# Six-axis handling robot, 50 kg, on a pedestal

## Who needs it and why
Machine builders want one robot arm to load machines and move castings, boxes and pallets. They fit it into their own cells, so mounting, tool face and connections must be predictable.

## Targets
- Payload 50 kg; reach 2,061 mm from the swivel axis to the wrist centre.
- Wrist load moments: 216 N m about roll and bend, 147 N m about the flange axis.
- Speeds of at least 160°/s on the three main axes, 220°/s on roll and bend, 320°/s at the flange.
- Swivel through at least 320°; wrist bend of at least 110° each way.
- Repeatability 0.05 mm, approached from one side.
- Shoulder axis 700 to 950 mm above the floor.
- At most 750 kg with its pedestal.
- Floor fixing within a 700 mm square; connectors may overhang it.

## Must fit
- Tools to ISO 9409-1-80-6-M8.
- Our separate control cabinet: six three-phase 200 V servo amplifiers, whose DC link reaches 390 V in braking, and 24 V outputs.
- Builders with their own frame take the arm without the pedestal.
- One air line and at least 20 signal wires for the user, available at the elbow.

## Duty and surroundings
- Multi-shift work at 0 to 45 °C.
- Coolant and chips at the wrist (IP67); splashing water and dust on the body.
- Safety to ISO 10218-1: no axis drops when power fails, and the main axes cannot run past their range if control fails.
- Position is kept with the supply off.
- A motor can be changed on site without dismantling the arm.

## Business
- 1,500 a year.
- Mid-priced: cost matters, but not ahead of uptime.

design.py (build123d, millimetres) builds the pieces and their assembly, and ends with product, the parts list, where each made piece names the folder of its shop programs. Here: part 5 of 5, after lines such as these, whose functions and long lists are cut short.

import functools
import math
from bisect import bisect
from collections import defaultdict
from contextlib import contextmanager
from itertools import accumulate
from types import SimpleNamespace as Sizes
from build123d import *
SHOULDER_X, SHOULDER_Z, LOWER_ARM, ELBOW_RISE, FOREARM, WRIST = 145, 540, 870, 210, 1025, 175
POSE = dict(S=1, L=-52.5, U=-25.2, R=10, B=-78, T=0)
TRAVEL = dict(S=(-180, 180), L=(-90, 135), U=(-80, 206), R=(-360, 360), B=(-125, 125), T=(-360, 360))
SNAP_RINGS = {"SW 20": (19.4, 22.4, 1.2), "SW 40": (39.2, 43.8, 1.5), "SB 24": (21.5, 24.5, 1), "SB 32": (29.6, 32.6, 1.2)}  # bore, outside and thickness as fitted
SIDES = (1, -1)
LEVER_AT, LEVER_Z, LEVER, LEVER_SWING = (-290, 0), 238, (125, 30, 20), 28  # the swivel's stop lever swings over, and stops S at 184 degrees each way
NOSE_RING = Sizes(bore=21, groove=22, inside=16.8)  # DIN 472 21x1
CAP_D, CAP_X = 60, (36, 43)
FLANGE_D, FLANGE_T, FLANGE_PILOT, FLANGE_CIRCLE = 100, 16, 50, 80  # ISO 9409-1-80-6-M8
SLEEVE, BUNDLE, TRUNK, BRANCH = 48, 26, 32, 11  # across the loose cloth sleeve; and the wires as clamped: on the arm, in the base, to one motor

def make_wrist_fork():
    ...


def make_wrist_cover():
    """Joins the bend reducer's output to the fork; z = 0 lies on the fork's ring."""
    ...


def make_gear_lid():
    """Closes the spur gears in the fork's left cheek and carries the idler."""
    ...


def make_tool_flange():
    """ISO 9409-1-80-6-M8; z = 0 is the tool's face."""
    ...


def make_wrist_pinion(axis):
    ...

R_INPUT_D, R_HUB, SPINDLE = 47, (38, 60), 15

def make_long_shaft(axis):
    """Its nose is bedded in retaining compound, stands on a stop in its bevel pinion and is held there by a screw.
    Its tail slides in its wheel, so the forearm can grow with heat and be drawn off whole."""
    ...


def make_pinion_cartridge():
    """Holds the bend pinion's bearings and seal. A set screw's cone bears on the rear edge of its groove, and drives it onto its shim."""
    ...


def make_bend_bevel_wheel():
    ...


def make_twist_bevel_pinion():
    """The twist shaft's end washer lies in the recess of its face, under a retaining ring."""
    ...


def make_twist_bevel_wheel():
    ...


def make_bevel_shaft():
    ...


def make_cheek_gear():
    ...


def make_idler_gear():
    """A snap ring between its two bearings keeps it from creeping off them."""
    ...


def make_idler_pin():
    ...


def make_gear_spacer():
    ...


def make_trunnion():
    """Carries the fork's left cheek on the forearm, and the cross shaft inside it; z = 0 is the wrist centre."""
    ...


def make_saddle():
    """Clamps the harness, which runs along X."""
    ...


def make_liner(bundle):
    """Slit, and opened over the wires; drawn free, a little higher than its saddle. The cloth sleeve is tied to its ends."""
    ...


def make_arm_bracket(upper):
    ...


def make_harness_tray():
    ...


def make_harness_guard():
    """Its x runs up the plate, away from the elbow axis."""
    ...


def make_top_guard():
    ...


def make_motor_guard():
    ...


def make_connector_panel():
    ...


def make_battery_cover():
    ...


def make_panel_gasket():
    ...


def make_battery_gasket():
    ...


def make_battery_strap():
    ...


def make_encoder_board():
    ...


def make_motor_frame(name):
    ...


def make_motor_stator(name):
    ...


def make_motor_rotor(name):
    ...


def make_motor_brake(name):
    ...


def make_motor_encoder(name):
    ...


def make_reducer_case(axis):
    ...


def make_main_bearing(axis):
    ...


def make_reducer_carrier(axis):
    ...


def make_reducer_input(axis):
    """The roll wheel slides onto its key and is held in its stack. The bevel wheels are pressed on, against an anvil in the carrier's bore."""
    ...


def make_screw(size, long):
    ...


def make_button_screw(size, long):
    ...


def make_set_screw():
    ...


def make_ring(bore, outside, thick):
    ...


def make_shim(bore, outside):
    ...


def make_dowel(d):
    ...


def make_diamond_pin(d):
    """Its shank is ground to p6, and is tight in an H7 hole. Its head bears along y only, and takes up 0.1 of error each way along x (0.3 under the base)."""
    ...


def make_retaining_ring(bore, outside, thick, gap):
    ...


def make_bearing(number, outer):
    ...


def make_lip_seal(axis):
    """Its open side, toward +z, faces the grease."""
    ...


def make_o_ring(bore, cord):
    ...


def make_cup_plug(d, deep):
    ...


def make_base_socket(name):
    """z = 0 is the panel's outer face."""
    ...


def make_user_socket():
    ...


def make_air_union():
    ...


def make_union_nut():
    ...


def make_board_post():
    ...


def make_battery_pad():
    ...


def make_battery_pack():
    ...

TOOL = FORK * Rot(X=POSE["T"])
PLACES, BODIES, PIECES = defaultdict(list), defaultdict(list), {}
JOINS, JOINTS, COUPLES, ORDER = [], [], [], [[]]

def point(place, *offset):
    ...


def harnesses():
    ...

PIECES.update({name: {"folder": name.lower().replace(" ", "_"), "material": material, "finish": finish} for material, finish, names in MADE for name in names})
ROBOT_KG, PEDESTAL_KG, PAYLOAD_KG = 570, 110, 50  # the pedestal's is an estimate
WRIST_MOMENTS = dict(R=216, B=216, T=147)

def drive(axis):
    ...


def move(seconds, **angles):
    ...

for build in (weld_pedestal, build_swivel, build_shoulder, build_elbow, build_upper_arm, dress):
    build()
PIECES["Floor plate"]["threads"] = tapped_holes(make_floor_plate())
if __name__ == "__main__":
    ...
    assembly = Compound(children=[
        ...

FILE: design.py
        *[at * make_retaining_ring(NOSE_RING.inside, NOSE_RING.groove, 1, 5) for at in PLACES["Bore ring 21"]],  # Bore ring 21
        *[at * make_twist_bevel_pinion() for at in PLACES["Twist bevel pinion"]],  # Twist bevel pinion
        *[at * make_bearing("3808", False) for at in PLACES["Bearing 3808 inner"]],  # Bearing 3808 inner
        *[at * make_bearing("3808", True) for at in PLACES["Bearing 3808 outer"]],  # Bearing 3808 outer
        *[at * make_pinion_cartridge() for at in PLACES["Pinion cartridge"]],  # Pinion cartridge
        *[at * make_set_screw() for at in PLACES["Set screw"]],  # Set screw
        *[at * make_retaining_ring(*SNAP_RINGS["SB 32"], 5) for at in PLACES["Snap ring SB 32"]],  # Snap ring SB 32
        *[at * make_retaining_ring(*SNAP_RINGS["SW 20"], 2) for at in PLACES["Snap ring SW 20"]],  # Snap ring SW 20
        *[at * make_retaining_ring(*SNAP_RINGS["SW 40"], 2) for at in PLACES["Snap ring SW 40"]],  # Snap ring SW 40
        *[at * make_shim(SPINDLE, 20) for at in PLACES["Shim 15"]],  # Shim 15
        *[at * make_shim(20, 23) for at in PLACES["Shim 20"]],  # Shim 20
        *[at * make_shim(25, 28) for at in PLACES["Shim 25"]],  # Shim 25
        *[at * make_shim(48, CAP_D) for at in PLACES["Shim 48"]],  # Shim 48

        *[at * make_long_shaft("B") for at in PLACES["Bend tube"]],  # Bend tube
        *[at * make_long_shaft("T") for at in PLACES["Twist shaft"]],  # Twist shaft
        *[at * make_cup_plug(CAP_D, CAP_X[1] - CAP_X[0]) for at in PLACES["End cap"]],  # End cap
        *[at * make_bearing("6912", False) for at in PLACES["Bearing 6912 inner"]],  # Bearing 6912 inner
        *[at * make_bearing("6912", True) for at in PLACES["Bearing 6912 outer"]],  # Bearing 6912 outer
        *[at * make_lip_seal("B") for at in PLACES["Lip seal B"]],  # Lip seal B
        *[at * make_lip_seal("B pinion") for at in PLACES["Lip seal B pinion"]],  # Lip seal B pinion
        *[at * make_lip_seal("T pinion") for at in PLACES["Lip seal T pinion"]],  # Lip seal T pinion
        *[at * make_lip_seal("B tube") for at in PLACES["Lip seal B tube"]],  # Lip seal B tube
        *[at * make_lip_seal("T shaft") for at in PLACES["Lip seal T shaft"]],  # Lip seal T shaft
        *[at * make_wrist_fork() for at in PLACES["Wrist fork"]],  # Wrist fork
        *[at * make_bevel_shaft() for at in PLACES["Bevel shaft"]],  # Bevel shaft
        *[at * make_bearing("6002", False) for at in PLACES["Bearing 6002 inner"]],  # Bearing 6002 inner
        *[at * make_bearing("6002", True) for at in PLACES["Bearing 6002 outer"]],  # Bearing 6002 outer
        *[at * make_retaining_ring(27, 33.7, 1.2, 8) for at in PLACES["Bore ring 32"]],  # Bore ring 32
        *[at * make_gear_spacer() for at in PLACES["Gear spacer"]],  # Gear spacer
        *[at * make_cheek_gear() for at in PLACES["Cheek gear"]],  # Cheek gear
        *[at * make_ring(4.3, 20, 1.5) for at in PLACES["End washer 4"]],  # End washer 4
        *[at * make_button_screw(4, 10) for at in PLACES["Button screw M4x10"]],  # Button screw M4x10
        *[at * make_reducer_case("T") for at in PLACES["T reducer case"]],  # T reducer case
        *[at * make_reducer_carrier("T") for at in PLACES["T reducer carrier"]],  # T reducer carrier
        *[at * make_main_bearing("T") for at in PLACES["T reducer bearing"]],  # T reducer bearing
        *[at * make_reducer_input("T") for at in PLACES["T reducer input"]],  # T reducer input
        *[at * make_o_ring(89, 2) for at in PLACES["O-ring 89x2"]],  # O-ring 89x2
        *[at * make_o_ring(40, 2) for at in PLACES["O-ring 40x2"]],  # O-ring 40x2
        *[at * make_twist_bevel_wheel() for at in PLACES["Twist bevel wheel"]],  # Twist bevel wheel
        *[at * make_screw(6, 20) for at in PLACES["Screw M6x20 painted"]],  # Screw M6x20 painted
        *[at * make_tool_flange() for at in PLACES["Tool flange"]],  # Tool flange
        *[at * make_screw(6, 16) for at in PLACES["Screw M6x16"]],  # Screw M6x16
        *[at * make_reducer_case("B") for at in PLACES["B reducer case"]],  # B reducer case
        *[at * make_reducer_carrier("B") for at in PLACES["B reducer carrier"]],  # B reducer carrier
        *[at * make_main_bearing("B") for at in PLACES["B reducer bearing"]],  # B reducer bearing
        *[at * make_reducer_input("B") for at in PLACES["B reducer input"]],  # B reducer input
        *[at * make_o_ring(77, 2) for at in PLACES["O-ring 77x2"]],  # O-ring 77x2
        *[at * make_o_ring(62, 2) for at in PLACES["O-ring 62x2"]],  # O-ring 62x2
        *[at * make_bend_bevel_wheel() for at in PLACES["Bend bevel wheel"]],  # Bend bevel wheel
        *[at * make_wrist_cover() for at in PLACES["Wrist cover"]],  # Wrist cover
        *[at * make_bearing("6302", False) for at in PLACES["Bearing 6302 inner"]],  # Bearing 6302 inner
        *[at * make_bearing("6302", True) for at in PLACES["Bearing 6302 outer"]],  # Bearing 6302 outer
        *[at * make_trunnion() for at in PLACES["Trunnion"]],  # Trunnion
        *[at * make_dowel(5) for at in PLACES["Dowel 5x14"]],  # Dowel 5x14
        *[at * make_diamond_pin(5) for at in PLACES["Diamond pin 5x14"]],  # Diamond pin 5x14
        *[at * make_gear_lid() for at in PLACES["Gear lid"]],  # Gear lid
        *[at * make_idler_pin() for at in PLACES["Idler pin"]],  # Idler pin
        *[at * make_idler_gear() for at in PLACES["Idler gear"]],  # Idler gear
        *[at * make_retaining_ring(*SNAP_RINGS["SB 24"], 4) for at in PLACES["Snap ring SB 24"]],  # Snap ring SB 24
        *[at * make_bearing("6901", False) for at in PLACES["Bearing 6901 inner"]],  # Bearing 6901 inner
        *[at * make_bearing("6901", True) for at in PLACES["Bearing 6901 outer"]],  # Bearing 6901 outer
        *[at * make_retaining_ring(11.5, 15.4, 1, 1.5) for at in PLACES["Shaft ring 12"]],  # Shaft ring 12
        *[at * make_button_screw(5, 16) for at in PLACES["Button screw M5x16"]],  # Button screw M5x16
        *[at * make_ring(8.4, 15, 1.6) for at in PLACES["Washer 8 painted"]],  # Washer 8 painted
        *[at * make_screw(8, 85) for at in PLACES["Screw M8x85 painted"]],  # Screw M8x85 painted
        *[at * make_motor_frame("wrist") for at in PLACES["Wrist motor frame"]],  # Wrist motor frame
        *[at * make_motor_stator("wrist") for at in PLACES["Wrist motor stator"]],  # Wrist motor stator
        *[at * make_motor_rotor("wrist") for at in PLACES["Wrist motor rotor"]],  # Wrist motor rotor
        *[at * make_motor_brake("wrist") for at in PLACES["Wrist motor brake"]],  # Wrist motor brake
        *[at * make_motor_encoder("wrist") for at in PLACES["Wrist motor encoder"]],  # Wrist motor encoder
        *[at * make_wrist_pinion("T") for at in PLACES["Twist pinion"]],  # Twist pinion
        *[at * make_ring(5.5, 20, 2) for at in PLACES["End washer 5"]],  # End washer 5
        *[at * make_screw(5, 14) for at in PLACES["Screw M5x14"]],  # Screw M5x14
        *[at * make_wrist_pinion("B") for at in PLACES["Bend pinion"]],  # Bend pinion
        *[at * make_wrist_pinion("R") for at in PLACES["Roll pinion"]],  # Roll pinion
        *[at * make_harness_tray() for at in PLACES["Harness tray"]],  # Harness tray
        *[at * make_screw(8, 16) for at in PLACES["Screw M8x16"]],  # Screw M8x16
        *[at * make_arm_bracket(False) for at in PLACES["Lower bracket"]],  # Lower bracket
        *[at * make_arm_bracket(True) for at in PLACES["Upper bracket"]],  # Upper bracket
        *[at * make_harness_guard() for at in PLACES["Harness guard"]],  # Harness guard
        *[at * make_screw(8, 20) for at in PLACES["Screw M8x20"]],  # Screw M8x20
        *[at * make_top_guard() for at in PLACES["Top guard"]],  # Top guard
        *[at * make_user_socket() for at in PLACES["User socket"]],  # User socket
        *[at * make_screw(4, 8) for at in PLACES["Screw M4x8"]],  # Screw M4x8
        *[at * make_air_union() for at in PLACES["Air union"]],  # Air union
        *[at * make_union_nut() for at in PLACES["Union nut"]],  # Union nut
        *[at * make_motor_guard() for at in PLACES["Motor guard"]],  # Motor guard
        *[at * make_ring(6.4, 12, 1) for at in PLACES["Earth washer"]],  # Earth washer
        *[at * make_screw(6, 12) for at in PLACES["Earth screw"]],  # Earth screw
        *[at * make_liner(BUNDLE) for at in PLACES["Harness liner"]],  # Harness liner
        *[at * make_saddle() for at in PLACES["Harness saddle"]],  # Harness saddle
        *[at * make_connector_panel() for at in PLACES["Connector panel"]],  # Connector panel
        *[at * make_base_socket("encoder") for at in PLACES["Encoder socket"]],  # Encoder socket
        *[at * make_base_socket("power") for at in PLACES["Power socket"]],  # Power socket
        *[at * make_board_post() for at in PLACES["Board post"]],  # Board post
        *[at * make_encoder_board() for at in PLACES["Encoder board"]],  # Encoder board
        *[at * make_screw(3, 6) for at in PLACES["Screw M3x6"]],  # Screw M3x6
        *[at * make_panel_gasket() for at in PLACES["Panel gasket"]],  # Panel gasket
        *[at * make_battery_cover() for at in PLACES["Battery cover"]],  # Battery cover
        *[at * make_battery_pack() for at in PLACES["Battery pack"]],  # Battery pack
        *[at * make_battery_pad() for at in PLACES["Battery pad"]],  # Battery pad
        *[at * make_battery_strap() for at in PLACES["Battery strap"]],  # Battery strap
        *[at * make_screw(4, 5) for at in PLACES["Screw M4x5"]],  # Screw M4x5
        *[at * make_battery_gasket() for at in PLACES["Battery gasket"]],  # Battery gasket
        *[at * make_screw(4, 10) for at in PLACES["Screw M4x10"]],  # Screw M4x10
    ])

    product = {
        "name": "Six-axis handling robot, 50 kg, on a pedestal",
        "yearly": 1500,
        "pieces": PIECES,
        "bodies": BODIES,
        "joins": JOINS,
        "joints": sorted(JOINTS, key=lambda joint: [*TRAVEL, joint["name"]].index(joint["name"])),
        "couples": COUPLES,
        "followers": [{"joint": "stop lever", "between": ["Stop lever-1", "Swivel dog-1"], "pushed": True}],
        "stops": [{"joint": "stop lever", "at": s * LEVER_SWING, "between": ["Stop lever-1", "Base-1"]} for s in SIDES],
        "drives": [drive(axis) for axis in TRAVEL],
        "tools": [{"on": "Tool flange-1", "at": point(TOOL, WRIST, 0, 0), "payload_kg": PAYLOAD_KG}],
        "harnesses": harnesses(),
        "order": ORDER[0],
        "show": [move(1.6, S=-70, L=45, U=-10, R=0, B=-35, T=0), move(1, L=0, U=15, B=-105, T=180), move(1.8, S=115, L=35, U=0, R=150, B=55, T=-190),
                 move(1.8, **POSE)],
        "stands": False,
        "mounted": ["Floor plate-1"],  # at work it needs eight M20 floor anchors, which belong to the site
        "spec": {"grams": 1000 * (ROBOT_KG + PEDESTAL_KG), "mates": [["Tool flange-1", f"PCD {FLANGE_CIRCLE}"]],
                 "loads": [{"joint": axis, "newton_metres": moment} for axis, moment in WRIST_MOMENTS.items()]},
    }
